**Kick-off: tethered survey ROV**

The sea-floor mapping group needs a tethered underwater remotely operated vehicle to carry its imaging sonar, Doppler log and cameras. It now waits months for ship time with borrowed vehicles. We will build five a year. Instruments will move and change between campaigns.

**Work**
- Depth 100 m, on our 100 m tether, 7.6 mm across. IP68.
- At least 80 N of thrust ahead. It must also move sideways and vertically, turn, and correct pitch and roll under power.
- One-hour dives at 150 W average. The group's equipment runs on 14.8 V nominal.
- Nearly neutral and level within 3 degrees, in the fresh-water tank and in the sea.
- A guest instrument of 1 kg, 0.5 kg in water.

**Handling**
- Rigid parts within 1,250 x 550 x 650 mm, for the van rack.
- At most 22 kg in air without the guest instrument.
- Lifting point good for 850 N. It must stand on deck unaided.
- Serviced at the quayside with hand tools.

**Given instruments**
- Imaging sonar, 132 x 144 x 60 mm, 0.98 kg, four M4 threads on 70 x 40 mm. It looks forward and is set by hand anywhere from 15 to 35 degrees down.
- Doppler log, 66 mm across and 25 high, four M3 threads on a 58 mm circle, looking straight down.
- A tilting pilot's camera, and a lit camera looking at the bottom.

**Cost and making**
Aim for 8,000 euros a vehicle in materials, bought parts and outside work, without sonar and log. The maker is a small prototype workshop. It has no budget for moulds or dies, and nobody qualified to weld pressure vessels. Two technicians assemble each vehicle.

## Design

**What the brief asks of the structure**

Three loads matter. Sea water at 100 m presses with about 1.0 MPa. The crane may pull 850 N. The thrusters push continuously, with reversals. The rest is a matter of weight: a vehicle that neither sinks nor floats must weigh what it displaces, so every litre of housing has to be paid for in kilograms, within 22.

Instruments will move between campaigns. A frame of cut side plates would be light, but each new instrument means new holes or a new plate. A welded frame has the same fault. I choose 20 x 20 slotted aluminium rail: slot nuts go anywhere, and a saw, a drill, a counterbore and a tap make every member. Two deck rails, 935 mm long and 240 apart, carry everything. Posts stand on them, tied by laser-cut 5 mm tee plates, and legs hang below on corner brackets.

The lifting bail stands at y = 552, measured aft from the bow posts, so 582 mm of rail reaches forward of it. With 850 N spread evenly, each rail sees 425 x 582/935 x 291 = 77 N m. Its section modulus is about 770 mm³, which gives 100 MPa against a yield of about 170, before the two braces help. The bail is 12 mm plate with limbs 15 wide. Taken as a simple beam 235 long, its top sees 850 x 235/4 = 50 N m, or about 117 MPa with its edges rounded 2 mm for the rope; 6061-T6 yields at about 240.

The vehicle hangs about 12 degrees nose down from this bail. With its legs alone the sonar could touch the deck 11 mm before them, and a hand would have to level the vehicle, with fingers between a hanging load and the deck. So each deck rail has a printed PA12 foot below its bow post, ending 12 mm above the deck. It touches 16 mm before the sonar. The centre of mass lies 480 mm behind it, so the vehicle turns on its feet as the rope is let out and settles on its legs without a hand. Were the whole 196 N to land on one foot and drag it sideways with half as much, its root would see 98 x 117/1,080 = 11 MPa and its flange about 19, where printed PA12 yields near 45.

**Six directions of push**

Four thrusters, two ahead, one up and one sideways, would move and turn the vehicle. They could not correct pitch and roll. I use six, in pairs: two heave thrusters 1,009 mm apart at bow and stern, two sway thrusters 378 apart in height, and two surge thrusters 390 apart on the flanks. All share one design except for the propeller's hand and the mount, so thirty a year come from one set of drawings.

The brief needs 40 N from each surge thruster; I size all six for 50 N. Through the annulus between the 40 mm hub and 78 mm throat, 3,520 mm², that needs a jet of √(50/3.52) = 3.8 m/s. A pitch of 80 mm at 3,500 rpm offers 4.7 m/s, which leaves room for slip. I estimate 0.39 N m at the shaft. The motor gives 0.019 N m/A, so it draws 21 A. It is rated at 0.4 N m and peaks at 0.5 N m, or 26 A, under a 30 A controller. The continuous margin is thin and rests on an estimate, so torque and winding temperature are to be measured at full thrust before release. The brief's 40 N should take about 0.39 x 40/50 = 0.31 N m.

A dry motor needs a shaft seal that holds 1 MPa and wears. I flood the motor instead: potted stator, plastic sleeves wetted by the sea, stainless shaft. No gearbox is needed. Thrust goes through a ground washer on to a sleeve flange of about 64 mm², so 0.8 MPa at 1.5 m/s. That is hard work for a plastic and depends on the three water grooves. It needs an endurance test.

Duct, base, nose cone, propeller and mounts are printed in PA12 powder. Thirty sets a year would never repay moulds, and printing gives the blades and curved duct without tooling. Bearing seats are reamed in line afterwards.

**Power: aboard, not down the tether**

Six motors at full thrust carry 126 A. I size the supply for that same current, nearly 1.9 kW at 14.8 V, though the controllers should draw less from it. A 7.6 mm tether cannot carry that over 100 m at this voltage, so the battery goes aboard and the tether carries data. A 16 Ah pack holds 237 Wh: 1.6 hours at 150 W. With 6 A for everything else the leads are sized for 132 A, hence 25 mm² cable and a 150 A fuse.

**Two dry housings**

One tube for electronics and battery would be roughly 700 mm long. It would hold the 1.2 kg pack as high as the electronics and expose both at every service. I split them. The electronics lie high, axis at 308 mm above the feet; the battery lies low and aft at 204, where it balances the sonar.

Housings machined from solid would waste most of the bar. The cost aim decides for drawn 6061 tube, 114 x 4 and 84 x 4, with turned flanges held by set screws, so nothing is welded. Long-tube collapse for the larger is 2E/(1 - ν²) x (4/110)³ = 7 MPa, seven times the service pressure. Drawn bores wander, so each end is bored out 0.7 mm a side for the two O-rings.

The flat port is acrylic. At its 12.7 mm rim thickness throughout, it would bend at 1.24 x (45/12.7)² = 16 MPa. I let a boss reach into the flange, 25 mm in all, and the stress falls to 4 MPa, where about 10 is usual for acrylic under lasting load. It is annealed after machining. The 10 mm main cap would see 25 MPa if solid. Between its closest cable ports 41 % of the metal remains, so about 60 MPa, a quarter of its yield.

The motor controllers sit under a folded tray whose skirts press heat pads on the tube wall. I estimate 76 W lost at full thrust and a 27 K rise.

Laser-cut acetal cradles with rubber liners hold the tubes. Screwed clamps above them open with one key.

**Floating level**

Ten blocks of closed-cell foam, 240 kg/m³, fill the space round the housings. Their 8.5 litres lift 8.5 x 0.76 = 6.5 kg. They are routed and painted, and most sit high, which keeps the vehicle upright. Long screws and studs draw the larger blocks down on printed lugs. The bow feet weigh about what they displace, but their steel screws and slot nuts weigh 0.02 kg in water, 480 mm ahead of the centre of mass. The nose float is 64 mm high to carry them. At 61 mm, with 29 mm between the centres of buoyancy and mass, the vehicle would lie 0.02 x 480/(20.0 x 29) = 0.017, or one degree, further nose down.

Steel plates of 0.14 kg trim it. Sea water adds 20.1 x 0.025 = 0.5 kg of lift, which four more plates amidships cancel. The four plates in the stern tray weigh 0.5 kg in water, so the guest instrument replaces them, on four M5 holes in the tray's front wall. The Doppler log looks through the tray's floor.

**Sonar, cameras, cables**

A folded sheet yoke hangs the sonar below the bow rails. Two screws pivot, and two in arc slots clamp and stop it at 10 and 40 degrees. At 40 its nose still clears the deck by about 20 mm. At 35 the tips of the bow feet stand 26 mm ahead of its face and 61 mm outside its window, which leaves a fan of 2 x arctan(61/26) = 134 degrees clear; the sonar's own fan is to be checked against that. Two lamp housings hang from brackets on the forward legs; a third like them holds the downward camera.

All electronics cables leave through the aft cap, on a 20 mm pitch that admits a slotted socket. Except for one wide loop of the tether lead, clips and ties hold them in lengths too short to reach a propeller. A mesh grip on the bail takes the tether's pull.

**Assembly and service**

Slot nuts go into each rail while its end is open. With the frame closed, cradles, battery, sonar, thrusters, electronics housing and floats follow. The battery's flange, fuse carrier, pack and cap are wired on the bench as one unit before the tube slides over. The electronics tube draws off forward over the bow thruster with its nose raised, leaving tray and cables in place. A thruster core comes out after three screws.

**Check against the brief**

- Size: met, 1,106 x 487 x 575 mm over rigid parts, within 1,250 x 550 x 650. A loose loop of tether lead stands farther out and is pressed in for the van.
- Mass: not shown until the first vehicle is weighed. The 18 kg in the program is only a usual figure for the class; with cables, dense foam and trim weights I estimate 20.0 kg, or 20.6 kg with the four extra plates for sea water, against 22.
- 100 m and IP68: tubes, main cap and port pass by calculation; the closed housings, lamps and penetrators are to be pressure-tested.
- Thrust ahead: 100 N calculated, to be tested. The jets graze the corner floats, at an estimated 2 % loss.
- Sideways, vertical, turning, pitch and roll: the three pairs provide them, to be tested. The bail's legs stand partly in the upper sway thruster's stream, and the sway pair pushes about 100 mm aft of the centre of mass, so the surge pair must hold the heading.
- One hour at 150 W, 14.8 V: met, 1.6 hours. At 132 A the pack is empty in seven minutes.
- Buoyancy: 20.1 litres against 20.0 kg leaves it an estimated 0.1 kg light in fresh water, and the extra plates keep it so in the sea; to be set with the trim.
- Trim: an estimated 1 degree, to be set in the water. The guest instrument's wall lies 43 mm ahead of the plates it replaces. With an estimated 29 mm between the centres of buoyancy and mass, that adds 0.5 x 43/(20.0 x 29) = 0.037, or 2 degrees nose down, even with its centre at the wall. A centre 40 mm farther forward makes it 4, so with the instrument the 3 degrees are missed until one plate from amidships is moved 332 mm aft into the emptied tray, on its own side: 0.125 x 332 = 42 kg mm, against the 0.5 x 83 = 42 of the farther centre. It then lies 40 mm nearer the middle, which heels the vehicle by 0.125 x 40/(20.0 x 29) = 0.009, or half a degree.
- Guest instrument: 1 kg is carried, and lies level only once a plate is moved, as above; to be set in the water with each instrument.
- Sonar tilt: met, 10 to 40 degrees for the 15 to 35 asked. Log: met, straight down through a 48 mm hole. Cameras: one tilts 30 degrees each way, one looks down beside two lamps; whether the pilot's view past the bow thruster is good enough is not settled, as below.
- Lifting 850 N: the rails and the bail's top pass by calculation; a proof load on the whole path is to be done.
- Standing on deck: met, on four legs at y = 192 and 875, with the centre of mass at 480. The landing over the bow feet is to be tried.
- Hand tools: met, with hex keys, spanners, a screwdriver, a slotted socket and cutters for the ties.
- Cost: not costed; the parts list is to be priced against the 8,000 euros before release. Stock rail, drawn tube, flat laser-cut parts and one thruster design serve it.

Some weak spots stay open. The bow thruster stands in the lower part of the pilot's view; if the group cannot work with that, the thruster must sit lower. Only its own stiffness keeps the wide tether loop clear of the ducts, so it must be shortened or tied back. A leak raises an alarm but does not stop the drives, so that the pilot can bring the vehicle up; the group has yet to be asked whether it agrees.

design.py (build123d, millimetres) builds the pieces and their assembly, and ends with product, the parts list, where each made piece names the folder of its shop programs. Its other words: bodies: what moves as one, the first standing still; joins: how the copies of a body hold; joints: a tree, each at 0 in the pose drawn; holds_by: the pair that keeps a setting, or hand, or load; stops: copies that meet at the end of a range; cables: drawn only; order: each copy with the way it comes from, and how far; show: about six seconds of the product at work; carries: the load of its use; yearly: how many are made in a year; spec: the ratings, loads, sizes and flows of such a product; drives: what moves each axis; tools: tool points with their payload; balances: it walks, flies, swims or balances. Part 1 of 4:

FILE: design.py
"""Tethered survey ROV on a frame of slotted rails. x to port, y aft, z up; the bow posts stand at y = 0."""

import math

from build123d import *


# ---- Screw holes
M3_CLEAR, M4_CLEAR, M5_CLEAR = 3.4, 4.5, 5.5
TAPPING_PILOT, SMALL_PILOT, LEAD_IN = 2.2, 1.7, 0.4

# ---- Frame: 20 series slotted rail, slot 6, core for M5
RAIL, RAIL_CORNER, RAIL_CORE = 20, 1, 4.2
SLOT_W, SLOT_LIP, SLOT_ROOM, SLOT_DEPTH, SLOT_FLOOR = 6, 2, 11, 6, 5.8
END_BORE, END_THREAD = 8.8, 14  # counterbore and thread of the screws in the cross rails' ends
HALF = RAIL / 2
TRACK, DECK_Z = 120, 150
SIDE_X, INNER_X, DECK_TOP, LEG_L = TRACK + HALF, TRACK - HALF, DECK_Z + HALF, DECK_Z - HALF
BOW_Y, STERN_Y, CRADLE_YS = 0, 875, (192, 440)
OVERHANG, POST_L = 30, 70
LONG_L, CROSS_L = STERN_Y + 2 * OVERHANG, 2 * INNER_X
POST_TOP = DECK_TOP + POST_L
TOP_RAIL_Z, LOW_RAIL_Z = POST_TOP - HALF, LEG_L - HALF
LEG_YS = (CRADLE_YS[0], STERN_Y)
KEEL_RAIL_Y = 590
PLATE_T, PITCH, PLATE_CORNER = 5, 20, 2  # an M5 x 10 fills its slot nut and ends 1 above the slot's floor
TEE_HOLES = [(-PITCH, 0), (0, 0), (PITCH, 0), (0, PITCH), (0, 2 * PITCH)]
STRAP_W, STRAP_Z = 18, TOP_RAIL_Z
SHEET_T, BEND_R, SMALL_WASHER_T = 3, 3, 1
BRACKET_L, BRACKET_W, BRACKET_T, BRACKET_HOLE = 20, 17, 3, 12
BOW_FOOT_T, BOW_FOOT_W, BOW_FOOT_TIP, BOW_FOOT_GAP = 11, 18, 12, 12  # the vehicle hangs nose down and lands on these feet, not on its sonar

# ---- Lifting bail and braces
BAIL_Y, BAIL_T, BAIL_W, BAIL_FOOT_TOP, BAIL_SHOULDER, BAIL_APEX = 552, 12, 15, 201, 516, 575
BAIL_X, BAIL_SIDE, BAIL_AFT = INNER_X + BAIL_W / 2, INNER_X + BAIL_W, BAIL_Y + BAIL_T / 2
BAIL_RAIL_Y, BAIL_RAIL_Z, BRACE_Z = BAIL_AFT + HALF, 394, 385
BAIL_GUSSET, GUSSET_TOP = (34, 26), 380
BAIL_EDGE, BAIL_CORNER, BRACE_EDGE = 2, 4, 1  # the cut edges are rounded for the lifting rope and the hand
BRACE_W, BRACE_T, BRACE_FOOT, BRACE_TAIL, BRACE_SPACER_D = 24, 4, 8, 50, 14
BRACE_SPACER_L = SIDE_X + PLATE_T - BAIL_SIDE
BRACE_RUN, BRACE_RISE = BAIL_Y - CRADLE_YS[0], BRACE_Z - DECK_Z - 2 * PITCH
BRACE_SPAN = math.hypot(BRACE_RUN, BRACE_RISE)

# ---- Pressure housings: drawn tube 114 x 4 and 84 x 4, whose bores stray by 0.55 a side at most; the seats take 0.7 a side off
TUBE_WALL, SEAT_L, SEAT_PLAY = 4, 28, 0.2
LIP_T, SPIGOT_L, CAP_T, BLANK_T, PORT_T = 10, 26, 10, 6, 12.7
# The vehicle is rated for 100 m. The port's boss reaches into the flange: 4 MPa of bending at that depth, 8 MPa at twice the depth
PORT_BOSS_D, PORT_FULL_T, PORT_ROOT, PORT_WASHER_T = 88, 25, 1, 0.5
MAIN = dict(od=114, seat=107.4, bore=90, pcd=107, face_ring=94, length=396, y=85, z=308, locks=(75, 195, 315))
# The battery lies between the stern floats, where it balances the sonar and the main housing
BATTERY = dict(od=84, seat=77.4, bore=58, pcd=76, face_ring=62, length=325, y=518, z=204, locks=range(0, 360, 60))
RING_GROOVE_W, RING_GROOVE_DEPTH, RING_ZS = 4, 2.4, (13, 20)  # a cord of 3 is squeezed 20 %
FACE_CORD, FACE_GROOVE_W, FACE_GROOVE_DEPTH = 2, 2.6, 1.6  # squeezed 20 %
LOCK_Z, LOCK_GROOVE_W, LOCK_GROOVE_DEPTH, LOCK_SCREW_L = 5, 3.2, 2.6, 6  # set screws bear on its floor and keep the flange from turning
MOUTH_RELIEF, MOUTH_L, MOUTH_TAPER = 0.7, 7.5, 2  # the O-rings pass the lock screws' holes unsqueezed
PRY_W, PRY_H, PRY_CORNER, PRY_LAND = 16, 2.5, 4, 0.5  # two slots under each lip take a screwdriver's blade
CAP_SCREWS, CAP_THREAD, PORT_TURN = 6, 7, -10
GLAND_THREAD, BIG_THREAD, GLAND_HEIGHT = 10, 14, 16  # M10 x 1.5 and M14 x 1.5 cable penetrators
TETHER_CABLE, BATTERY_CABLE, SMALL_CABLE = 7.6, 9.5, 4.5
TETHER_PORT, MAIN_POLE_PORTS, BATTERY_POLE_PORTS = 13, (17, 15), (2, 0)  # the M14 ports; plus, then minus
# Radius, count and first angle, round one port in the middle. A pitch of 20 leaves room for a slotted socket 19 across, or 24 at an M14 port
OUTER_PORTS, INNER_PORTS, BATTERY_PORTS = (39, 12, 15), (20.2, 6, 30), (21, 6, 30)
TRAY_SCREW_X, TRAY_THREAD = 48, 7
MAIN_AFT, BATTERY_AFT = (housing["y"] + housing["length"] for housing in (MAIN, BATTERY))

# ---- Cradles
CRADLE_T, LINER_T, LINER_SQUEEZE, CLAMP_GAP = 12, 2, 0.3, 1
CLAMP_W, CLAMP_EAR_T, CLAMP_THREAD, CRADLE_X = 7, 10, 11, INNER_X - 0.5
MAIN_EAR, MAIN_BOLT_X, BATTERY_EAR, BATTERY_BOLT_X = 90, 78, 64, 56.5
CRADLE_SIDE = [(MAIN_EAR, 297), (73, 290), (73, 274), (INNER_X, 252), (SIDE_X, 252), (SIDE_X, POST_TOP), (CRADLE_X, POST_TOP), (CRADLE_X, 225), (68, 200), (68, 186), (20, 151)]
CRADLE_WINDOW = [(106, 239), (71, 260), (71, 217)]
LIGHTENING_Z, LIGHTENING_D = 201, 82
STOP_AT, STOP_HOLE, CABLE_WAY_AT, CABLE_WAY_D = (-57, 234), 10.5, (35, 245), 14
BATTERY_SEAT_YS, BATTERY_FOOT_T = (620, 780), 9
BATTERY_SEAT_SIDE = [(25, 151), (100, DECK_TOP), (SIDE_X, DECK_TOP), (SIDE_X, DECK_TOP + BATTERY_FOOT_T), (85, DECK_TOP + BATTERY_FOOT_T), (BATTERY_EAR, 180)]

# ---- Floats: closed-cell polyurethane of 240 kg/m3; spans in x, y and z
FLOAT_EDGE, FLOAT_CORNER, FLOAT_HOLE, FLOAT_POCKET_D = 5, 7, 7, 18
LUG_T, LUG_W, LUG_RECESS = 12, 20, 1
LUG_ROOF, NUT_FLATS, NUT_H, NUT_COLLAR = 3, 8, 4.7, 1.5  # the lug traps a lock nut, which cannot turn
# Screws from above draw the floats down on their lugs; each tip stands two pitches out of its nut.
# No screw is long enough for the top float: a stud takes its place, with two nuts jammed together as its head
MAIN_FLOAT_SCREW_L, LONG_STUD_L, MAIN_POCKET, TOP_POCKET, TIP_OUT = 120, 200, 17, 14, 1.6
SILL_Z = DECK_TOP + LUG_T
NOSE_FLOAT = ((-SIDE_X, SIDE_X), (HALF, 44), (173, 237))
MAIN_FLOAT = ((60, 110), (204, 400), (SILL_Z, 297))
MID_FLOAT = ((82, SIDE_X), (458, 538), (DECK_TOP, 261))
STERN_FLOAT = ((96, 120), (628, 856), (SILL_Z, 308))
TOP_FLOAT = ((-SIDE_X, SIDE_X), (615, 845), (308, 364))
TOP_ARCH, TOP_SEAMS, SEAM_D, SEAM_DEPTH = (140, 30), 3, 5, 1.5  # span and height of the arch in its underside; seams down its sides
CORNER_FLOAT = ((100, 160), (STERN_Y + OVERHANG, 965), (137, 241))
NOSE_BOLT_X, MAIN_SCREW_X, STERN_SCREW_X = 70, 85, 108
MAIN_SCREW_YS, STERN_SCREW_YS = (242, 362), (680, 810)
MID_STRAP_Y, MID_STRAP_W, MID_BOLT_Z = 508, 14, 211
BAND_Z, BAND_W, TIE_W, TIE_T, SADDLE_W, SADDLE_BAR = 188, 7.6, 4.8, 1.2, 18, 3
WASHER_D, WASHER_T = 15, 1.2
RAIL_TIE_YS, COIL_TIE_YS, LAMP_TIE_YS, STERN_TIE_Y, TIE_ROOM, POST_TIE_Z = (152, 335), (286, 312), (382, 400), 735, 7, 205
LEG_TIE_Z, DUCT_TIE_Z = 290, -11.5

# ---- Thruster: z along the shaft toward the nose, 0 at the duct's inlet; the pad faces +x
DUCT_R, DUCT_L, THROAT_R, EXIT_R, EXIT_WALL = 48.5, 45, 39, 40.5, 3.5
HUB_R, NOSE_Z, TAIL_Z, TAIL_START, TAIL_WALL = 20, 47, -64, -28, 2.5
PAD_X, PAD_Z, PAD_W, PAD_PITCH = 52, -28, 28, 19  # four M3 on a 19 square
STRUTS, STRUT_T, STRUT_TIP_R, STRUT_TIP_W, STRUT_SEAT_Z, STRUT_SCREW_Z, STRUT_SCREW_R = 4, 4, 44, 7, -11, -6, 46
STRUT_TURN, STRUT_SCREW_ANGLES = 45, (90, 180, 270)  # the cable leaves between two struts; the strut that faces the mount sits in its pocket without a screw
VANES, VANE_T, PRINT_PLAY = 4, 2, 0.2
BASE_BACK, BASE_FRONT, BASE_RIM, BASE_RECESS_R = 4, 16, 1.5, 18
STEM_D, STEM_END, STATOR_SEAT, SLEEVE_D, SLEEVE_L, SLEEVE_FLANGE = 10, -17, 3, 7, 8, (11, 1)
THRUST_D, THRUST_BORE, THRUST_T = 12, 5.3, 1.5  # a ground stainless washer, sunk in the bell, takes the forward thrust
WATER_GROOVES, WATER_GROOVE = 3, (1, 0.4)  # they wet and flush the sleeve's flange
STATOR_R, STACK, TEETH, POLES, AIR_GAP = 14, (-14, 0), 9, 12, 0.4
LEAD_R, LEAD_D, LEAD_Z, LEAD_END, LEAD_SLOT, THRUSTER_CABLE = 10.5, 7, 24, 17, 7.8, 6.5  # the stator's potted elbow, and its slot, which is open to the rim
CAN_D, CAN_BORE, CAN_FRONT, CAN_BACK = 35, 32.6, 2, -22
BELL_FRONT, BELL_BACK, BOSS_D, BOSS_END, BELL_SCREW_R, VENT_D = -18.1, -24, 10, -30, 11, 4
# Pressing closes a sleeve's bore by 0.03 and water swells it by 0.01, which leaves 0.06 of play
SHAFT_D, SHAFT_RUN_D, SHAFT_KNURL_D, SHAFT_END, SLEEVE_PRESS, GLUE_GAP = 5, 4.9, 5.06, 26, 0.05, 0.05
COLLAR_D, COLLAR_L, COLLAR_Z = 12, 8, 17.1
NOSE_SCREW_R, NOSE_SCREW_Z = 13.5, 24
PROP_R, PROP_CAP_T, BLADES, PROP_PITCH, BLADE_Z, BLADE_EDGE = 38, 3, 3, 80, -17, 1  # 50 N at 3,500 rpm and 0.39 N m
BLADE_SECTIONS = [(16, 22, 3.2), (28, 29, 2.6), (39, 26, 1.8)]  # radius, chord, thickness
MOUNT_L, MOUNT_W, MOUNT_T, MOUNT_BOLT_X = 148, 40, 5, 62
RIB_L, RIB_T, RIB_H, RIB_PLAY = 90, 5, 10, 0.3  # two ribs straddle the rail and take the thrust's moment
# The surge thrusters lie along the hull, 390 apart, and blow past the stern floats: 100 N ahead, 19 N m in a turn
SURGE_Z, SURGE_REACH, SURGE_PAD, SURGE_PAD_T = 244, 18, 34, 12
SURGE_T, SURGE_W, SURGE_SPAN, SURGE_BOLT_ZS = 8, 20, (207, 325), (217, SURGE_Z, 300)
CHEEK_H, CHEEK_SPANS = 8, ((218, 230), (258, 314))  # they straddle the bail's leg and take the thrust's moment

# ---- Sonar: y aft and z up from the yoke's pivot
PIVOT_Y, SONAR_TILT, SONAR_RANGE, CLAMP_R, FRICTION_D, FRICTION_T = 45, 13, (10, 40), 28, 15, 1
YOKE_SPAN, YOKE_KNEE, YOKE_DROP, YOKE_FOOT_X = (-39, 25), -15, -89, 69
YOKE_EAR = [(-39, 8), (-26, 24.5), (-15, 24.5), (25, 2)]
SONAR_W, SONAR_TOP_W, SONAR_H, SONAR_RIM_Y, SONAR_RIM_T, SONAR_BODY_L, SONAR_NOSE_L = 130, 80, 58, -43, 12, 92, 40
SONAR_BOLTS = [(x, y) for x in (-35, 35) for y in (-27, 13)]
SONAR_PLUG_Z, SONAR_PLUG_Y, SONAR_PLUG_L = 20, 59, 24

# ---- Lamps and survey camera: z up from the window's seat
LAMP_X, LAMP_Z, LAMP_D, LAMP_L = 152, 31, 37, 50
SURVEY_X, SURVEY_Z = 58, 124  # a third housing on the front cradle holds the survey camera, which looks down on what the lamps light
LAMP_THREAD, LAMP_THREAD_END, LAMP_RELIEF_D, LAMP_SHOULDER = 32, 8, 30, 10  # M32 x 1
LAMP_RIM_D, LAMP_RIM_H, LED_BORE, LED_SEAT, DRIVER_BORE, DRIVER_END = 26, 1.6, 22, 8, 16, 40
WINDOW_D, WINDOW_T, GASKET_T, GASKET_FREE = 30, 4, 0.8, 1
BEZEL_FACE, BEZEL_SEAT, BEZEL_TOP, BEZEL_HOLE, BEZEL_BORE, BEZEL_EDGE = -6.5, -WINDOW_T - GASKET_T, LAMP_SHOULDER, 25, 30.9, 1  # the shoulder sets the seals' squeeze
LAMP_SCREW_Y, LAMP_BRACKET_W, LAMP_BRACKET_T, LAMP_BRACKET_TOP, LAMP_BOLT_ZS, LAMP_GLAND_HOLE = 14, 38, 4, 122, (100, 114), 18

# ---- Stern tray
BIN_X, BIN_SPAN, BIN_Z, BIN_FRONT_TOP, BIN_BOLT_X = 95, (779, STERN_Y - HALF), 79, 120, 25
BIN_Y = sum(BIN_SPAN) / 2
DVL_D, DVL_H, DVL_BOOT, DVL_WINDOW, DVL_SCREW_R = 66, 25, 8, 48, 29
PAYLOAD_XS, PAYLOAD_Z = (-75, -25, 25, 75), 108  # M5 holes in the front wall, clear of the log's beams
# Four plates in the tray and two amidships trim the vehicle level and just light in fresh water (3 N light without those two); sea water takes four more amidships
WEIGHT, WEIGHT_X, STERN_WEIGHTS, MID_WEIGHTS, WEIGHT_PITCH = (54, 68, 5), 68, 2, 1, 40
WEIGHT_HOLES = [(WEIGHT[0] / 2 - HALF, y * WEIGHT_PITCH / 2) for y in (-1, 1)]
MID_WEIGHT_Y, WEIGHT_STUD_L = 490, 35  # under the centre of buoyancy; the studs take four plates a side
LEG_WEIGHT_W, LEG_WEIGHT_T, LEG_WEIGHT_Z, LEG_WEIGHT_PLAY = 34, 15, 87, 0.8

# ---- Tether connector on the port bail leg
PLUG_D, PLUG_L, PLUG_BOOT, PLUG_Z, PLUG_TIE_ZS = 18, 56, 16, 402, (413, 452)
PLUG_Y = BAIL_Y - BAIL_T / 2 - PLUG_D / 2
CLIP_ZS, CLIP_W, CLIP_T, CLIP_REACH, CLIP_WALL = (470, 488), 12, 1.6, 13, 1.7  # two clips hold the tether's slack tail
LEG_CLIP_Z, FLOAT_CLIPS, FLOAT_CLIP_PILOT = 346, ((98, 740), (-35, 788)), (3.5, 28)  # on the bail's legs and the top float
SWAY_CLIP_XS, BOW_CLIP_Y, RAIL_CLIP_TURNS = (69, 92), 478, (0, -30, 90, 35)  # on the rails
GRIP_Z, GRIP_LEAN, GRIP_EYE_T, GRIP_SPAN, GRIP_OFFSET = 503, 37, 3, (35, 125), 14  # a mesh grip, bolted to the bail, takes the tether's pull

# ---- Electronics tray in the main housing
TRAY_T, TRAY_HALF_W, TRAY_TOP, TRAY_FORK_X, TRAY_FORK_Y, TRAY_TAB_TOP = 3, 51, MAIN["z"] - 8, 42, 422, MAIN["z"] + 6
TRAY_UNDER, TRAY_AFT = TRAY_TOP - TRAY_T, MAIN_AFT - SPIGOT_L
TRAY_SLOTS, TRAY_SLOT = [(x, y) for x in (-34, 34) for y in (195, 264, 319)], (8, 16)
# Two folded skirts press heat pads on the tube's wall: 0.35 K/W to the water, or 27 K at the 76 W that full thrust loses
SKIRT_X, SKIRT_TOP, SKIRT_END, SKIRT_RELIEF = 49.5, MAIN["z"] + 8, 400, 4
HEAT_PAD, HEAT_PAD_AT = (220, 12, 5), (285, MAIN["z"] + 1)  # squeezed a third
BULKHEAD_D, BULKHEAD_T, BULKHEAD_Y, BULKHEAD_SCREWS = 104.6, 4, 160, [(-34, 169), (34, 169)]
PCB_T, STANDOFF_L, STANDOFF_D, SPACER_L = 1.6, 8, 4.2, 18
PCB_Z = TRAY_UNDER + STANDOFF_L
DECK2_Z = PCB_Z + PCB_T + SPACER_L
COMPUTER_Y, COMPUTER_HOLES = 238, (49, 58)
NETWORK_Y, NETWORK_HOLES = 308, (37, 37)
BOARD_Y, BOARD_SIZE, BOARD_HOLES = 375, (76, 58), (68, 50)
BOARD_PLUGS = {"sonar": (-20, 23), "stop": (-7, 23), "lamp 1": (6, 23), "lamp 2": (19, 23), "log": (31, 11), "supply": (-31, 11),
               "drive": (-31, -2), "converter": (31, -2), "leak": (-21, -23), "battery alarm": (-31, -14), "pilot": (-3, -23), "network": (19, -23)}
ESC, ESC_SOCKET, ESC_X, ESC_YS = (17, 32, 6), (13, 5), 31, (232, 287, 342)
BAR, BAR_X, BAR_Y, BAR_WAYS, BAR_PITCH, BAR_SCREW_Y = (11, 136, 10), 7, 284, 8, 16, 56
SWITCH, SWITCH_Y, SWITCH_SCREW_X = (40, 30, 14), 389, 14
BLADE_FUSE, HOTEL_FUSE_AT = (26, 12, 12), (-18, 412)
CONVERTER, CONVERTER_Y, BOOSTER_Y, CONVERTER_SCREW_X = (44, 22, 10), 177, 202, 15
TILT_Y, TILT_RANGE, HORN_X, HORN_SCREW_Z = 128, 30, 18, 5.5
SERVO_SPAN, SERVO_W, SERVO_EAR_X, SERVO_SCREW_YS, SERVO_ARM_T = (-6, 17), 12, (29, 31.5), (-8.5, 19.5), 7.5
CAMERA_HOLES, CAMERA_SEAT_Y = (20, 19), 4

# ---- Inside the battery housing
PACK_D, PACK_L, PACK_PAD_T, PACK_PAD_FREE = 74, 160, 4, 6
PACK_THREAD = 7  # three blind inserts in the lid over the protection board; the cells begin 18 behind its face
PACK_BAND_W, PACK_BAND_T, PACK_BAND_ZS = 30, 1.5, (20, 110)  # squeezed a third, they centre the pack and lead its heat to the tube
CARRIER_D, CARRIER_END, CARRIER_WALL, KEEL_W, SHELF_T, LEAD_WAY_D, DRIVER_WAY_D = 74, 4, 2.5, 28, 4, 40, 6
CARRIER_L = BATTERY["length"] - 2 * SPIGOT_L - PACK_L - PACK_PAD_T
CARRIER_SCREW_R, PACK_SCREW_R = 32.5, 26  # the carrier ties the pack to the front flange, and the tube slides over both
MIDI, MIDI_BODY, MIDI_PITCH = (12, 41, 0.8), (15, 7), 30  # bolt-down fuse of the MIDI size, ISO 8820-5 SF30
HOLDER, HOLDER_Z, HOLDER_THREAD, HOLDER_FOOT_PITCH = (20, 54, 10), 55, 7, 14
PALM_W, PALM_T, BARREL_D, BARREL_SPAN = 14, 3, 10, (12, 25)  # crimp lug for 25 mm2 and M5
PROBE_D, PROBE_L, PROBE_Z, KEEL_WINDOW = 6, 12, 34, (40, 68)

SIDES = (-1, 1)
ON_FLOOR = (Align.CENTER, Align.CENTER, Align.MIN)
CUT = Mode.SUBTRACT


# ---- Features that many pieces share
def drum(d, z0, z1, at=(0, 0), mode=Mode.ADD):
    with Locations((*at, z0)):
        Cylinder(d / 2, z1 - z0, align=ON_FLOOR, mode=mode)


def block(xs, ys, zs, mode=Mode.ADD):
    with Locations([tuple(sum(span) / 2 for span in (xs, ys, zs))]):
        Box(*(abs(b - a) for a, b in (xs, ys, zs)), mode=mode)


def bore(d, at, along, depth, mode=CUT):
    with Locations(Plane(at, z_dir=along)):
        Cylinder(d / 2, depth, align=ON_FLOOR, mode=mode)


def tapped(d, pitch, at, along, depth):
    """A blind thread; its core hole runs three pitches deeper."""
    bore(d, at, along, depth)
    bore(d - pitch, at, along, depth + 3 * pitch)


def countersink(d, at, along):
    with Locations(Plane(at, z_dir=along)):
        Cone(d / 2, 0, d / 2, align=ON_FLOOR, mode=CUT)


def outline(points, plane=Plane.XY, radius=0):
    with BuildSketch(plane) as sketch:
        with BuildLine():
            Polyline(*points, close=True)
        make_face()
        if radius:
            fillet(sketch.vertices(), radius)
    return sketch.sketch


def hexagon(across_flats, z):
    with BuildSketch(Plane.XY.offset(z)) as sketch:
        RegularPolygon(across_flats / 2, 6, major_radius=False)
    return sketch.sketch


def bent_section(points, thickness, radius, plane):
    """A strip whose outer face runs through the points, turning left at each of them."""
    corners = [Vector(*p) for p in points]
    ways = [(b - a).normalized() for a, b in zip(corners, corners[1:])]
    normals = [Vector(-w.Y, w.X) for w in ways]
    mitres = [(a + b) / (1 + a.dot(b)) for a, b in zip([normals[0], *normals], [*normals, normals[-1]])]
    inner = [p + m * thickness for p, m in zip(corners, mitres)]
    with BuildSketch(plane) as sketch:
        with BuildLine():
            FilletPolyline(*corners, radius=radius + thickness)
            FilletPolyline(*inner, radius=radius)
            Line(corners[0], inner[0])
            Line(corners[-1], inner[-1])
        make_face()
    return sketch.sketch


def rims(plate):
    """The outer edges of a plate's two faces."""
    faces = plate.faces().sort_by(Axis.Z)
    return faces[0].outer_wire().edges() + faces[-1].outer_wire().edges()


def polar(radius, count, first=0):
    return [(radius * math.cos(a), radius * math.sin(a)) for a in (math.radians(first + 360 * k / count) for k in range(count))]


def grid(size, centre=(0, 0)):
    return [(centre[0] + i * size[0] / 2, centre[1] + j * size[1] / 2) for i in SIDES for j in SIDES]


def about(width):
    return (-width / 2, width / 2)


def middle(spans):
    return tuple(sum(span) / 2 for span in spans)


def extent(spans):
    return tuple(b - a for a, b in spans)


# ---- Frame
def rail_outline():
    """The section's corners, anticlockwise."""
    floor, lip = HALF - SLOT_DEPTH, HALF - SLOT_LIP
    flank = floor + (SLOT_ROOM - SLOT_FLOOR) / 2
    slot = [(SLOT_W / 2, HALF), (SLOT_W / 2, lip), (SLOT_ROOM / 2, lip), (SLOT_ROOM / 2, flank), (SLOT_FLOOR / 2, floor)]
    side = [(HALF, HALF), *slot, *((-x, y) for x, y in slot[::-1])]
    return [p for c, s in ((1, 0), (0, 1), (-1, 0), (0, -1)) for p in ((c * x - s * y, s * x + c * y) for x, y in side)]


def rail_section():
    with BuildSketch() as section:
        Polygon(*rail_outline(), align=None)
        fillet(section.vertices().sort_by_distance((0, 0, 0))[-4:], RAIL_CORNER)
        Circle(RAIL_CORE / 2, mode=CUT)
    return section.sketch


def slotted_rail(length, cross_hole=None, tapped_start=False, tapped_end=False):
    with BuildPart() as rail:
        extrude(rail_section(), length)
        if cross_hole:
            bore(M5_CLEAR, (HALF, 0, cross_hole), (-1, 0, 0), RAIL)
            bore(END_BORE, (HALF, 0, cross_hole), (-1, 0, 0), SLOT_DEPTH)
        if tapped_start:
            drum(5, 0, END_THREAD, mode=CUT)
        if tapped_end:
            drum(5, length - END_THREAD, length, mode=CUT)
    return rail.part


def make_long_rail():
    return slotted_rail(LONG_L, KEEL_RAIL_Y + OVERHANG, tapped_end=True)


def make_cross_rail():
    return slotted_rail(CROSS_L, tapped_start=True, tapped_end=True)


def make_bail_rail():
    return slotted_rail(2 * BAIL_SIDE)


def make_post():
    return slotted_rail(POST_L)


def make_end_post():
    return slotted_rail(POST_L, POST_L - HALF)


def make_leg():
    return slotted_rail(LEG_L, LOW_RAIL_Z)


def make_tee_plate():
    side = [(PITCH + HALF, -HALF), (PITCH + HALF, HALF), (HALF, 2 * PITCH + HALF)]
    with BuildPart() as plate:
        extrude(outline([*side, *((-x, y) for x, y in side[::-1])], radius=PLATE_CORNER), PLATE_T)
        with Locations(*TEE_HOLES):
            Hole(M5_CLEAR / 2)
    return plate.part


def bar_profile(span, width, holes):
    with BuildSketch() as profile:
        with Locations((sum(span) / 2, 0)):
            RectangleRounded(span[1] - span[0], width, PLATE_CORNER)
        with Locations(*((x, 0) for x in holes)):
            Circle(M5_CLEAR / 2, mode=CUT)
    return profile.sketch


def flat_bar(span, width, thickness, holes):
    with BuildPart() as bar:
        extrude(bar_profile(span, width, holes), thickness)
    return bar.part


def make_strap_plate():
    return flat_bar(about(3 * PITCH), STRAP_W, PLATE_T, (-PITCH, 0, PITCH))


def brace_profile():
    return bar_profile((-BRACE_FOOT, BRACE_SPAN + BRACE_TAIL), BRACE_W, (0, BRACE_SPAN))


def make_brace():
    with BuildPart() as brace:
        extrude(brace_profile(), BRACE_T)
        fillet(rims(brace), BRACE_EDGE)
    return brace.part


def make_float_strap():
    return flat_bar((-HALF, MID_BOLT_Z - DECK_Z + 8), MID_STRAP_W, PLATE_T, (0, MID_BOLT_Z - DECK_Z))


def make_brace_spacer():
    with BuildPart() as spacer:
        drum(BRACE_SPACER_D, 0, BRACE_SPACER_L)
        Hole(M5_CLEAR / 2)
    return spacer.part


def bail_profile():
    """Drawn as it stands: x across, y the height above the feet."""
    slope = (BAIL_APEX - BAIL_SHOULDER) / BAIL_SIDE
    inner_apex = BAIL_APEX - BAIL_W * math.hypot(1, slope)
    gusset = [(INNER_X, GUSSET_TOP), (INNER_X - BAIL_GUSSET[0], GUSSET_TOP), (INNER_X, GUSSET_TOP - BAIL_GUSSET[1])]
    side = [(INNER_X, inner_apex - slope * INNER_X), *gusset, (INNER_X, DECK_TOP), (SIDE_X, DECK_TOP), (SIDE_X, BAIL_FOOT_TOP), (BAIL_SIDE, BAIL_FOOT_TOP + SIDE_X - BAIL_SIDE), (BAIL_SIDE, BAIL_SHOULDER)]
    with BuildSketch() as profile:
        Polygon((0, inner_apex), *side, (0, BAIL_APEX), *((-x, z) for x, z in side[::-1]), align=None)
        fillet(profile.vertices(), BAIL_CORNER)
    return profile.sketch


BAIL_TAPPED_ZS = (DECK_Z + PITCH, DECK_Z + 2 * PITCH, BRACE_Z)


def make_bail():
    with BuildPart() as bail:
        extrude(bail_profile(), BAIL_T)
        fillet(rims(bail), BAIL_EDGE)
        for s in SIDES:
            for z in BAIL_TAPPED_ZS:
                bore(5, (s * SIDE_X, z, BAIL_T / 2), (-s, 0, 0), RAIL)
            for z in SURGE_BOLT_ZS:
                bore(M5_CLEAR, (s * SIDE_X, z, BAIL_T / 2), (-s, 0, 0), RAIL)
            drum(M5_CLEAR, 0, BAIL_T, (s * BAIL_X, BAIL_RAIL_Z), CUT)
            drum(5, 0, BAIL_T, (s * BAIL_X, LEG_CLIP_Z), CUT)
        for z in CLIP_ZS:
            bore(5, (SIDE_X, z, BAIL_T / 2), (-1, 0, 0), RAIL)
        drum(5, 0, BAIL_T, (BAIL_X, GRIP_Z), CUT)
    return bail.part


def make_bow_foot():
    """Its top, which lies on the rail, is z = 0; z points at the deck."""
    side = [(PITCH + HALF, 0), (PITCH + HALF, BOW_FOOT_T), (HALF, BOW_FOOT_T), (BOW_FOOT_TIP / 2, LEG_L - BOW_FOOT_GAP)]
    with BuildPart() as foot:
        extrude(outline([*side, *((-x, z) for x, z in side[::-1])], Plane.XZ, PLATE_CORNER), BOW_FOOT_W / 2, both=True)
        for s in SIDES:
            drum(M5_CLEAR, 0, BOW_FOOT_T, (s * PITCH, 0), CUT)
    return foot.part


def leg_weight_profile():
    with BuildSketch() as profile:
        RectangleRounded(LEG_WEIGHT_W, LEG_WEIGHT_W, PLATE_CORNER)
        with Locations((-LEG_WEIGHT_PLAY / 2, 0)):
            RectangleRounded(RAIL + LEG_WEIGHT_PLAY, RAIL + LEG_WEIGHT_PLAY, RAIL_CORNER, mode=CUT)
    return profile.sketch


def make_leg_weight():
    with BuildPart() as weight:
        extrude(leg_weight_profile(), LEG_WEIGHT_T)
        bore(M5_CLEAR, (LEG_WEIGHT_W / 2, 0, LEG_WEIGHT_T / 2), (-1, 0, 0), HALF)
    return weight.part


# ---- Cradles
def seat_radius(housing):
    return housing["od"] / 2 + LINER_T - LINER_SQUEEZE


CRADLE_TOP, BATTERY_SEAT_TOP = (housing["z"] - CLAMP_GAP / 2 for housing in (MAIN, BATTERY))
SURVEY_BOLTS = [(SURVEY_X, SURVEY_Z + z - LAMP_Z) for z in LAMP_BOLT_ZS]


def cradle_profile():
    """Drawn as it stands: x across, y the height above the feet."""
    side = [*CRADLE_SIDE[::-1], (MAIN_EAR, CRADLE_TOP)]
    windows = [outline([(s * x, z) for x, z in CRADLE_WINDOW][::s], radius=2) for s in SIDES]
    with BuildSketch() as profile:
        Polygon(*side, *((-x, z) for x, z in side[::-1]), align=None)
        for z, r in ((MAIN["z"], seat_radius(MAIN)), (LIGHTENING_Z, LIGHTENING_D / 2)):
            with Locations((0, z)):
                Circle(r, mode=CUT)
        add(windows, mode=CUT)
        with Locations(*((s * CABLE_WAY_AT[0], CABLE_WAY_AT[1]) for s in SIDES)):
            Circle(CABLE_WAY_D / 2, mode=CUT)
        with Locations(STOP_AT):
            Circle(STOP_HOLE / 2, mode=CUT)
    return profile.sketch


def make_cradle():
    with BuildPart() as cradle:
        extrude(cradle_profile(), CRADLE_T)
        for s in SIDES:
            drum(5, 0, CRADLE_T, (s * TRACK, STRAP_Z + PITCH), CUT)
            bore(4, (s * MAIN_BOLT_X, CRADLE_TOP, CRADLE_T / 2), (0, -1, 0), 2 * CLAMP_THREAD)
        for at in SURVEY_BOLTS:
            drum(5, 0, CRADLE_T, at, CUT)
    return cradle.part


def battery_seat_profile():
    """Drawn as it stands across the long rails."""
    side = [*BATTERY_SEAT_SIDE, (BATTERY_EAR, BATTERY_SEAT_TOP)]
    with BuildSketch() as profile:
        Polygon(*side, *((-x, z) for x, z in side[::-1]), align=None)
        with Locations((0, BATTERY["z"])):
            Circle(seat_radius(BATTERY), mode=CUT)
    return profile.sketch


def make_battery_seat():
    with BuildPart() as seat:
        extrude(battery_seat_profile(), CRADLE_T)
        for s in SIDES:
            tapped(4, 0.7, (s * BATTERY_BOLT_X, BATTERY_SEAT_TOP, CRADLE_T / 2), (0, -1, 0), CLAMP_THREAD)
            bore(M5_CLEAR, (s * TRACK, DECK_TOP, CRADLE_T / 2), (0, 1, 0), BATTERY_FOOT_T)
    return seat.part


def clamp_profile(housing, ear):
    with BuildSketch() as profile:
        Circle(seat_radius(housing) + CLAMP_W)
        Rectangle(2 * ear, 2 * CLAMP_EAR_T + CLAMP_GAP)
        Circle(seat_radius(housing), mode=CUT)
        with Locations((0, CLAMP_GAP / 2)):
            Rectangle(3 * ear, 2 * ear, align=(Align.CENTER, Align.MAX), mode=CUT)
    return profile.sketch


def housing_clamp(housing, ear, bolt_x):
    with BuildPart() as clamp:
        extrude(clamp_profile(housing, ear), CRADLE_T)
        for s in SIDES:
            bore(M4_CLEAR, (s * bolt_x, 0, CRADLE_T / 2), (0, 1, 0), CLAMP_EAR_T + CLAMP_GAP)
    return clamp.part


def make_main_clamp():
    return housing_clamp(MAIN, MAIN_EAR, MAIN_BOLT_X)


def make_battery_clamp():
    return housing_clamp(BATTERY, BATTERY_EAR, BATTERY_BOLT_X)


def liner_outside(housing):
    """The sleeve is stretched on to the tube; half of its squeeze lies on each side."""
    return housing["od"] + 2 * LINER_T - LINER_SQUEEZE


def liner(housing):
    with BuildPart() as ring:
        drum(liner_outside(housing), 0, CRADLE_T)
        Hole(liner_outside(housing) / 2 - LINER_T)
    return ring.part


def make_main_liner():
    return liner(MAIN)


def make_battery_liner():
    return liner(BATTERY)


# ---- Floats: each lies flat, with its thickness along z
def arch_radius(span, height):
    return (span ** 2 / 4 + height ** 2) / (2 * height)


def foam_block(length, width, thickness, holes=(), pockets=(), edge_holes=(), pocket_depth=0, arch=None, seams=(), pilots=()):
    with BuildPart() as foam:
        with BuildSketch():
            RectangleRounded(length, width, FLOAT_CORNER)
        extrude(amount=thickness)
        fillet(foam.edges().group_by(Axis.Z)[0] + foam.edges().group_by(Axis.Z)[-1], FLOAT_EDGE)
        for at in (*holes, *pockets):
            drum(FLOAT_HOLE, 0, thickness, at, CUT)
        for at in pockets:
            drum(FLOAT_POCKET_D, thickness - pocket_depth, thickness, at, CUT)
        for x in edge_holes:
            bore(FLOAT_HOLE, (x, width / 2, thickness / 2), (0, -1, 0), width)
            if pocket_depth:
                bore(FLOAT_POCKET_D, (x, width / 2, thickness / 2), (0, -1, 0), pocket_depth)
        if arch:
            bore(2 * arch_radius(*arch), (0, width / 2, arch[1] - arch_radius(*arch)), (0, -1, 0), width)
        for at in seams:
            drum(SEAM_D, 0, thickness, at, CUT)
        for at in pilots:
            drum(FLOAT_CLIP_PILOT[0], thickness - FLOAT_CLIP_PILOT[1], thickness, at, CUT)
    return foam.part


def float_sizes(spans, axes):
    return dict(zip(("length", "width", "thickness"), (extent(spans)["xyz".index(a)] for a in axes)))


FLOATS = {
    "nose": dict(float_sizes(NOSE_FLOAT, "xzy"), holes=[(s * NOSE_BOLT_X, TOP_RAIL_Z - middle(NOSE_FLOAT)[2]) for s in SIDES]),
    "main": dict(float_sizes(MAIN_FLOAT, "yzx"), edge_holes=[y - middle(MAIN_FLOAT)[1] for y in MAIN_SCREW_YS], pocket_depth=MAIN_POCKET),
    "mid": dict(float_sizes(MID_FLOAT, "yzx"), holes=[(MID_STRAP_Y - middle(MID_FLOAT)[1], MID_BOLT_Z - middle(MID_FLOAT)[2])]),
    "stern": dict(float_sizes(STERN_FLOAT, "yzx"), edge_holes=[y - middle(STERN_FLOAT)[1] for y in STERN_SCREW_YS]),
    "top": dict(float_sizes(TOP_FLOAT, "xyz"), pockets=[(s * STERN_SCREW_X, y - middle(TOP_FLOAT)[1]) for s in SIDES for y in STERN_SCREW_YS], pocket_depth=TOP_POCKET, arch=TOP_ARCH,
                pilots=[(x, y - middle(TOP_FLOAT)[1]) for x, y in FLOAT_CLIPS],
                seams=[(s * (SIDE_X + SEAM_D / 2 - SEAM_DEPTH), extent(TOP_FLOAT)[1] * ((k + 1) / (TOP_SEAMS + 1) - 0.5)) for s in SIDES for k in range(TOP_SEAMS)]),
    "corner": dict(float_sizes(CORNER_FLOAT, "xzy"), holes=[(TRACK - middle(CORNER_FLOAT)[0], DECK_Z - middle(CORNER_FLOAT)[2])]),
}


def make_nose_float():
    return foam_block(**FLOATS["nose"])


def make_main_float():
    return foam_block(**FLOATS["main"])


def make_mid_float():
    return foam_block(**FLOATS["mid"])


def make_stern_float():
    return foam_block(**FLOATS["stern"])


def make_top_float():
    return foam_block(**FLOATS["top"])


def make_corner_float():
    return foam_block(**FLOATS["corner"])


LUG_TRAPS, LUG_SINK = (TRACK - STERN_SCREW_X, TRACK - MAIN_SCREW_X), 11.2 + 2 * LUG_RECESS


def make_float_lug():  # the lock nut slides into its trap from the side
    flats, floor = NUT_FLATS + PRINT_PLAY, LUG_T - LUG_ROOF - NUT_H - NUT_COLLAR - PRINT_PLAY
    with BuildPart() as lug:
        block((-HALF, LUG_TRAPS[1] + HALF), about(LUG_W), (0, LUG_T))
        fillet(lug.edges().filter_by(Axis.Z), PLATE_CORNER)
        with Locations(*((x, 0) for x in (0, *LUG_TRAPS))):
            Hole(M5_CLEAR / 2)
        countersink(LUG_SINK, (0, 0, LUG_T), (0, 0, -1))
        with BuildSketch(Plane.XY.offset(floor)):
            with Locations(*((x, 0) for x in LUG_TRAPS)):
                RegularPolygon(flats / 2, 6, major_radius=False, rotation=90)
                Rectangle(flats, LUG_W, align=(Align.CENTER, Align.MIN))
        extrude(amount=LUG_T - LUG_ROOF - floor, mode=CUT)
    return lug.part


SADDLE_H = OVERHANG - HALF


def make_band_saddle():
    with BuildPart() as saddle:
        block(about(SADDLE_W), about(SADDLE_W), (0, SADDLE_H))
        fillet(saddle.edges().filter_by(Axis.Z), PLATE_CORNER)
        block(about(SADDLE_W), about(BAND_W + 1), (SADDLE_H - SADDLE_BAR - 3, SADDLE_H - SADDLE_BAR), CUT)
        drum(M5_CLEAR, 0, PLATE_T, mode=CUT)
        drum(10.5, PLATE_T, SADDLE_H, mode=CUT)
    return saddle.part


# ---- Pressure housings
TUBE_LEAD = (0.5, 1.5)  # lead-in of the spigot: radial, axial


def tube_section(housing):
    outer, inner, seat, length = housing["od"] / 2, housing["od"] / 2 - TUBE_WALL, housing["seat"] / 2, housing["length"]
    mouth = seat + MOUTH_RELIEF
    end = [(inner, SEAT_L), (seat, SEAT_L), (seat, MOUTH_L + MOUTH_TAPER), (mouth, MOUTH_L), (mouth, LEAD_IN), (mouth + LEAD_IN, 0), (outer, 0)]
    return [*end, *((r, length - z) for r, z in end[::-1])]


def lock_holes(housing):
    """Place on the tube's skin and inward direction of each locking screw."""
    ways = [Vector(math.cos(math.radians(a)), math.sin(math.radians(a))) for a in housing["locks"]]
    return [(way * (housing["od"] / 2) + Vector(0, 0, z), -way) for z in (housing["length"] - LOCK_Z, LOCK_Z) for way in ways]


def tube(housing):
    with BuildPart() as shell:
        revolve(outline(tube_section(housing), Plane.XZ), Axis.Z)
        for at, way in lock_holes(housing):
            bore(3, at, way, TUBE_WALL + 1)
    return shell.part


def make_main_tube():
    return tube(MAIN)


def make_battery_tube():
    return tube(BATTERY)


def flange_grooves(housing):
    """Middle, width and root diameter of each groove round the spigot."""
    return [(LOCK_Z, LOCK_GROOVE_W, housing["seat"] - 2 * LOCK_GROOVE_DEPTH), *((z, RING_GROOVE_W, housing["seat"] - 2 * RING_GROOVE_DEPTH) for z in RING_ZS)]


def flange(housing, tray_holes):
    """The lip stands on z = 0, which is the tube's end; the spigot points down."""
    spigot, inner, outer = (housing["seat"] - SEAT_PLAY) / 2, housing["bore"] / 2, housing["od"] / 2
    grooves = [p for z, w, d in flange_grooves(housing) for p in ((spigot, w / 2 - z), (d / 2, w / 2 - z), (d / 2, -w / 2 - z), (spigot, -w / 2 - z))]
    section = [(inner, LIP_T), (outer, LIP_T), (outer, 0), (spigot, 0), *grooves, (spigot, TUBE_LEAD[1] - SPIGOT_L), (spigot - TUBE_LEAD[0], -SPIGOT_L), (inner, -SPIGOT_L)]
    with BuildPart() as ring:
        revolve(outline(section, Plane.XZ), Axis.Z)
        with BuildSketch(Plane.XY.offset(LIP_T)):
            Circle((housing["face_ring"] + FACE_CORD + FACE_GROOVE_W) / 2)
            Circle((housing["face_ring"] + FACE_CORD - FACE_GROOVE_W) / 2, mode=CUT)
        extrude(amount=-FACE_GROOVE_DEPTH, mode=CUT)
        for at in polar(housing["pcd"] / 2, CAP_SCREWS):
            tapped(3, 0.5, (*at, LIP_T), (0, 0, -1), CAP_THREAD)
        with BuildSketch():
            with PolarLocations(spigot + PRY_LAND, 2, 90):
                RectangleRounded(PRY_W, PRY_W, PRY_CORNER, align=(Align.MIN, Align.CENTER))
        extrude(amount=PRY_H, mode=CUT)
        for at in tray_holes:
            tapped(3, 0.5, (*at, -SPIGOT_L), (0, 0, 1), TRAY_THREAD)
    return ring.part


def make_main_flange():
    return flange(MAIN, polar(TRAY_SCREW_X, 2))


CARRIER_SCREWS, PACK_SCREWS = polar(CARRIER_SCREW_R, 2, 60) + polar(CARRIER_SCREW_R, 2, 120), polar(PACK_SCREW_R, 3, 90)


def make_battery_flange():
    return flange(BATTERY, CARRIER_SCREWS)


CAP_EDGE = 0.5
MAIN_CAP_PORTS, BATTERY_CAP_PORTS = [*polar(*OUTER_PORTS), *polar(*INNER_PORTS), (0, 0)], [*polar(*BATTERY_PORTS), (0, 0)]
MAIN_CAP_THREADS = [(at, BIG_THREAD if k in (TETHER_PORT, *MAIN_POLE_PORTS) else GLAND_THREAD) for k, at in enumerate(MAIN_CAP_PORTS)]
BATTERY_CAP_THREADS = [(at, BIG_THREAD if k in BATTERY_POLE_PORTS else GLAND_THREAD) for k, at in enumerate(BATTERY_CAP_PORTS)]


def cap(housing, thickness, ports=()):
    with BuildPart() as lid:
        drum(housing["od"], 0, thickness)
        chamfer(lid.edges().sort_by(Axis.Z)[-1], CAP_EDGE)
        with PolarLocations(housing["pcd"] / 2, CAP_SCREWS):
            Hole(M3_CLEAR / 2)
        for at, d in ports:
            drum(d, 0, thickness, at, CUT)
    return lid.part


def make_port():
    rim = cap(MAIN, PORT_T)
    with BuildPart() as port:
        add(rim)
        drum(PORT_BOSS_D, PORT_T - PORT_FULL_T, 0)
        circles = port.edges().filter_by(GeomType.CIRCLE).filter_by(lambda edge: math.isclose(edge.radius, PORT_BOSS_D / 2)).sort_by(Axis.Z)
        fillet(circles[-1], PORT_ROOT)
        chamfer(port.edges().sort_by(Axis.Z)[0], CAP_EDGE)
    return port.part


def make_main_cap():
    return cap(MAIN, CAP_T, MAIN_CAP_THREADS)


def make_battery_cap():
    return cap(BATTERY, CAP_T, BATTERY_CAP_THREADS)


def make_blank_cap():
    return cap(BATTERY, BLANK_T)


def make_pack_pad():  # at its free thickness
    with BuildPart() as pad:
        drum(PACK_D, 0, PACK_PAD_FREE)
        Hole(20)
    return pad.part


# Each main lead runs straight from the pack, over its holder, to its penetrator
POLE_X, POLE_Y = BATTERY_CAP_PORTS[BATTERY_POLE_PORTS[1]]
CARRIER_SHELF = POLE_Y - BARREL_D / 2 - MIDI[2] - HOLDER[2]
HOLDER_FEET, HOLDER_TERMINALS, BLADE_FUSE_HOLES = polar(HOLDER_FOOT_PITCH / 2, 2, 90), polar(MIDI_PITCH / 2, 2, 90), polar(BLADE_FUSE[0] / 4, 2)
SHELF_SCREWS = [*((s * POLE_X, HOLDER_Z + z) for s in SIDES for _, z in HOLDER_FEET), *((0, HOLDER_Z + z) for z, _ in BLADE_FUSE_HOLES)]


def make_fuse_carrier():
    """Its aft plate lies on the pack at z = 0, its front ring on the flange's spigot; y points up."""
    ring = CARRIER_L - CARRIER_END
    with BuildPart() as carrier:
        drum(CARRIER_D, 0, CARRIER_L)
        drum(CARRIER_D - 2 * CARRIER_WALL, CARRIER_END, ring, mode=CUT)
        block(about(CARRIER_D), (-CARRIER_D / 4, CARRIER_D), (CARRIER_END, ring), CUT)
        for s in SIDES:
            block((s * KEEL_W / 2, s * CARRIER_D), about(CARRIER_D), (CARRIER_END, ring), CUT)
        with BuildSketch(Plane.XY.offset(CARRIER_END)):
            with Locations((0, CARRIER_SHELF - SHELF_T / 2)):
                Rectangle(CARRIER_D, SHELF_T)
            Circle(CARRIER_D / 2, mode=Mode.INTERSECT)
        extrude(amount=ring - CARRIER_END)
        drum(BATTERY["bore"], ring, CARRIER_L, mode=CUT)
        with BuildSketch():
            Circle(LEAD_WAY_D / 2)
            with Locations((0, POLE_Y)):
                RectangleRounded(2 * POLE_X + PALM_W + 2, BARREL_D + 3, 1.5)
            with Locations(*PACK_SCREWS):
                Circle(M3_CLEAR / 2)
            with Locations(*CARRIER_SCREWS):
                Circle(DRIVER_WAY_D / 2)
        extrude(amount=CARRIER_END, mode=CUT)
        for at in CARRIER_SCREWS:
            drum(M3_CLEAR, ring, CARRIER_L, at, CUT)
        for x, z in SHELF_SCREWS:
            bore(M3_CLEAR, (x, CARRIER_SHELF, z), (0, -1, 0), SHELF_T)
        block(about(PROBE_D + 2), (-CARRIER_D / 2, -CARRIER_D / 4), KEEL_WINDOW, CUT)  # the leak probe's tip lies here, at the tube's floor
    return carrier.part


# ---- Electronics tray, drawn where it lies
STACK_HOLES = grid(COMPUTER_HOLES, (0, COMPUTER_Y)) + grid(NETWORK_HOLES, (0, NETWORK_Y))
TRAY_SECTION = [(BULKHEAD_Y, TRAY_UNDER), (TRAY_AFT, TRAY_UNDER), (TRAY_AFT, TRAY_TAB_TOP)]
SKIRT_SECTION = [(-SKIRT_X, SKIRT_TOP), (-SKIRT_X, TRAY_UNDER), (SKIRT_X, TRAY_UNDER), (SKIRT_X, SKIRT_TOP)]
SKIRT_ROOT = SKIRT_X - 2 * TRAY_T
HOTEL_FUSE_SCREWS = [(HOTEL_FUSE_AT[0] + x, HOTEL_FUSE_AT[1]) for x, _ in BLADE_FUSE_HOLES]
BOARD_SCREWS = grid(BOARD_HOLES, (0, BOARD_Y))
MODULE_SCREWS = [*grid((2 * BAR_X, 2 * BAR_SCREW_Y), (0, BAR_Y)), *((s * SWITCH_SCREW_X, SWITCH_Y) for s in SIDES), *((s * CONVERTER_SCREW_X, y) for s in SIDES for y in (CONVERTER_Y, BOOSTER_Y))]


def tray_cable_ways():
    with BuildSketch() as ways:
        with Locations((0, TRAY_FORK_Y)):
            RectangleRounded(2 * TRAY_FORK_X, 100, 4, align=(Align.CENTER, Align.MIN))
        with Locations(*TRAY_SLOTS):
            RectangleRounded(*TRAY_SLOT, 3)
    return ways.sketch


def make_tray():
    section, ways = bent_section(TRAY_SECTION, TRAY_T, TRAY_T, Plane.YZ), Pos(0, 0, TRAY_UNDER) * tray_cable_ways()
    skirts = bent_section(SKIRT_SECTION, TRAY_T, TRAY_T, Plane.XZ.offset(-BULKHEAD_Y))
    with BuildPart() as tray:
        extrude(section, TRAY_HALF_W, both=True)
        for s in SIDES:
            block((s * SKIRT_ROOT, s * TRAY_HALF_W), (BULKHEAD_Y, SKIRT_END + SKIRT_RELIEF), (TRAY_UNDER, TRAY_TOP), CUT)
        extrude(skirts, SKIRT_END - BULKHEAD_Y, dir=(0, 1, 0))
        extrude(ways, RAIL, mode=CUT)
        for at in STACK_HOLES + BOARD_SCREWS:
            drum(STANDOFF_D, TRAY_UNDER, TRAY_TOP, at, CUT)
        for at in MODULE_SCREWS + BULKHEAD_SCREWS + HOTEL_FUSE_SCREWS:
            drum(M3_CLEAR, TRAY_UNDER, TRAY_TOP, at, CUT)
        for s in SIDES:
            bore(M3_CLEAR, (s * TRAY_SCREW_X, TRAY_AFT, MAIN["z"]), (0, -1, 0), TRAY_T)
    return tray.part

def make_bulkhead():
    """About the camera's tilt axis."""
    aft, under = BULKHEAD_Y - TILT_Y, TRAY_UNDER - MAIN["z"]
    arm_x = (SERVO_EAR_X[1], SERVO_EAR_X[1] + SERVO_ARM_T)
    with BuildPart() as bulkhead:
        with BuildSketch(Plane.XZ.offset(-aft)):
            Circle(BULKHEAD_D / 2)
            with Locations((0, 16)):
                SlotOverall(52, 34, mode=CUT)
            with Locations((0, -31)):
                SlotOverall(36, 12, mode=CUT)
        extrude(amount=BULKHEAD_T)
        for x, _ in BULKHEAD_SCREWS:
            block((x - 6, x + 6), (aft, aft + 15), (under - 9, under))
        block(arm_x, (SERVO_SPAN[0] - 7, aft), about(SERVO_W + 8))
        block(arm_x, (SERVO_SPAN[0] - PRINT_PLAY, SERVO_SPAN[1] + PRINT_PLAY), about(SERVO_W + 2 * PRINT_PLAY), CUT)
        for x, y in BULKHEAD_SCREWS:
            drum(TAPPING_PILOT, under - 9, under, (x, y - TILT_Y), CUT)
        for y in SERVO_SCREW_YS:
            bore(SMALL_PILOT, (arm_x[0], y, 0), (1, 0, 0), SERVO_ARM_T)
    return bulkhead.part


def make_camera_mount():
    back = (CAMERA_SEAT_Y + 1.5, CAMERA_SEAT_Y + 6)
    with BuildPart() as mount:
        block((-14, HORN_X), back, about(27))
        block((HORN_X - 3, HORN_X), (-8, back[1]), about(18))
        block(about(14), back, about(12), CUT)
        for x, z in grid(CAMERA_HOLES):
            bore(5, (x, CAMERA_SEAT_Y, z), (0, 1, 0), 2, Mode.ADD)
            bore(SMALL_PILOT, (x, CAMERA_SEAT_Y, z), (0, 1, 0), 6)
        for s in SIDES:
            bore(2.4, (HORN_X, 0, s * HORN_SCREW_Z), (-1, 0, 0), 3)
    return mount.part


def bare_board(size, holes, centre=(0, 0)):
    with BuildSketch() as sketch:
        with Locations(centre):
            RectangleRounded(*size, 3)
        with Locations(*grid(holes)):
            Circle(2.7 / 2, mode=CUT)
    return sketch.sketch


def make_interface_board():
    with BuildPart() as board:
        extrude(bare_board(BOARD_SIZE, BOARD_HOLES), PCB_T)
    return board.part


# ---- Thruster
PAD_HOLES = grid((PAD_PITCH, PAD_PITCH))


def make_duct():
    with BuildPart() as duct:
        with BuildSketch(Plane.XZ):
            with BuildLine():
                ThreePointArc((43.5, -1.5), (46, 0), (DUCT_R, -3))
                Line((DUCT_R, -3), (DUCT_R, -14))
                TangentArc((DUCT_R, -14), (EXIT_R + EXIT_WALL, -DUCT_L), tangent=(0, -1))
                Polyline((EXIT_R + EXIT_WALL, -DUCT_L), (EXIT_R, -DUCT_L), (THROAT_R, -28), (THROAT_R, -13))
                TangentArc((THROAT_R, -13), (43.5, -1.5), tangent=(0, 1))
            make_face()
            with BuildLine():  # tail cone, drained at its tip
                Polyline((HUB_R, -35), (HUB_R, TAIL_START), (HUB_R - TAIL_WALL, TAIL_START), (HUB_R - TAIL_WALL, -35))
                TangentArc((HUB_R - TAIL_WALL, -35), (1.5, TAIL_Z + 4), tangent=(0, -1))
                Line((1.5, TAIL_Z + 4), (1.5, TAIL_Z))
                TangentArc((HUB_R, -35), (1.5, TAIL_Z), tangent=(0, -1))
            make_face()
        revolve(axis=Axis.Z)
        with PolarLocations(0, VANES, 45):
            block((HUB_R - 2, EXIT_R + 1.5), about(VANE_T), (-41, -30))
        with BuildSketch(Plane.YZ.offset(PAD_X)):
            with Locations((0, PAD_Z)):
                RectangleRounded(PAD_W, PAD_W, 4.5)
        extrude(amount=EXIT_R + 0.5 - PAD_X)
        for y, z in PAD_HOLES:
            bore(4, (PAD_X, y, PAD_Z + z), (-1, 0, 0), 7)
        with PolarLocations(0, STRUTS):
            block((THROAT_R - 3, STRUT_TIP_R + PRINT_PLAY), about(STRUT_TIP_W + 2 * PRINT_PLAY), (STRUT_SEAT_Z, 1), CUT)
        with Locations(*(Rot(0, 0, angle) for angle in STRUT_SCREW_ANGLES)):
            bore(3.2, (STRUT_TIP_R, 0, STRUT_SCREW_Z), (1, 0, 0), 6)
            bore(6, (STRUT_SCREW_R, 0, STRUT_SCREW_Z), (1, 0, 0), 4)
    return duct.part


def make_thruster_base():
    strut = outline([(HUB_R - 2, BASE_BACK), (HUB_R + 2, BASE_BACK), (THROAT_R + 1, STRUT_SEAT_Z), (THROAT_R + 1, -1.5), (HUB_R, BASE_FRONT), (HUB_R - 2, BASE_FRONT)], Plane.XZ.offset(-STRUT_T / 2))
    with BuildPart() as base:
        drum(2 * HUB_R, BASE_BACK, BASE_FRONT + BASE_RIM)
        for k in range(STRUTS):
            extrude(strut.rotate(Axis.Z, STRUT_TURN + 360 * k / STRUTS), STRUT_T)
        with PolarLocations(0, STRUTS, STRUT_TURN):
            block((THROAT_R, STRUT_TIP_R), about(STRUT_TIP_W), (STRUT_SEAT_Z, -1.5))
            bore(6, (THROAT_R, 0, STRUT_SCREW_Z), (-1, 0, 0), 5, Mode.ADD)
            bore(TAPPING_PILOT, (STRUT_TIP_R, 0, STRUT_SCREW_Z), (-1, 0, 0), 8.5)
        drum(2 * BASE_RECESS_R, BASE_FRONT, BASE_FRONT + BASE_RIM, mode=CUT)
        drum(STEM_D + 3, STATOR_SEAT, BASE_BACK)
        drum(STEM_D - PRINT_PLAY, STEM_END, STATOR_SEAT)
        chamfer(base.edges().sort_by(Axis.Z)[0], LEAD_IN)
        Hole(SLEEVE_D / 2)
        for z, way in ((BASE_FRONT, -1), (STEM_END, 1)):
            countersink(SLEEVE_D + 2 * LEAD_IN, (0, 0, z), (0, 0, way))
        drum(LEAD_SLOT, BASE_BACK, BASE_FRONT, (0, LEAD_R), CUT)
        block(about(LEAD_SLOT), (LEAD_R, HUB_R), (BASE_BACK, BASE_FRONT + BASE_RIM), CUT)
        drum(5, BASE_BACK, BASE_FRONT, (0, -LEAD_R - 2), CUT)  # cooling water passes here
        for at in polar(NOSE_SCREW_R, 2):
            drum(TAPPING_PILOT, BASE_FRONT - 10, BASE_FRONT, at, CUT)
    return base.part
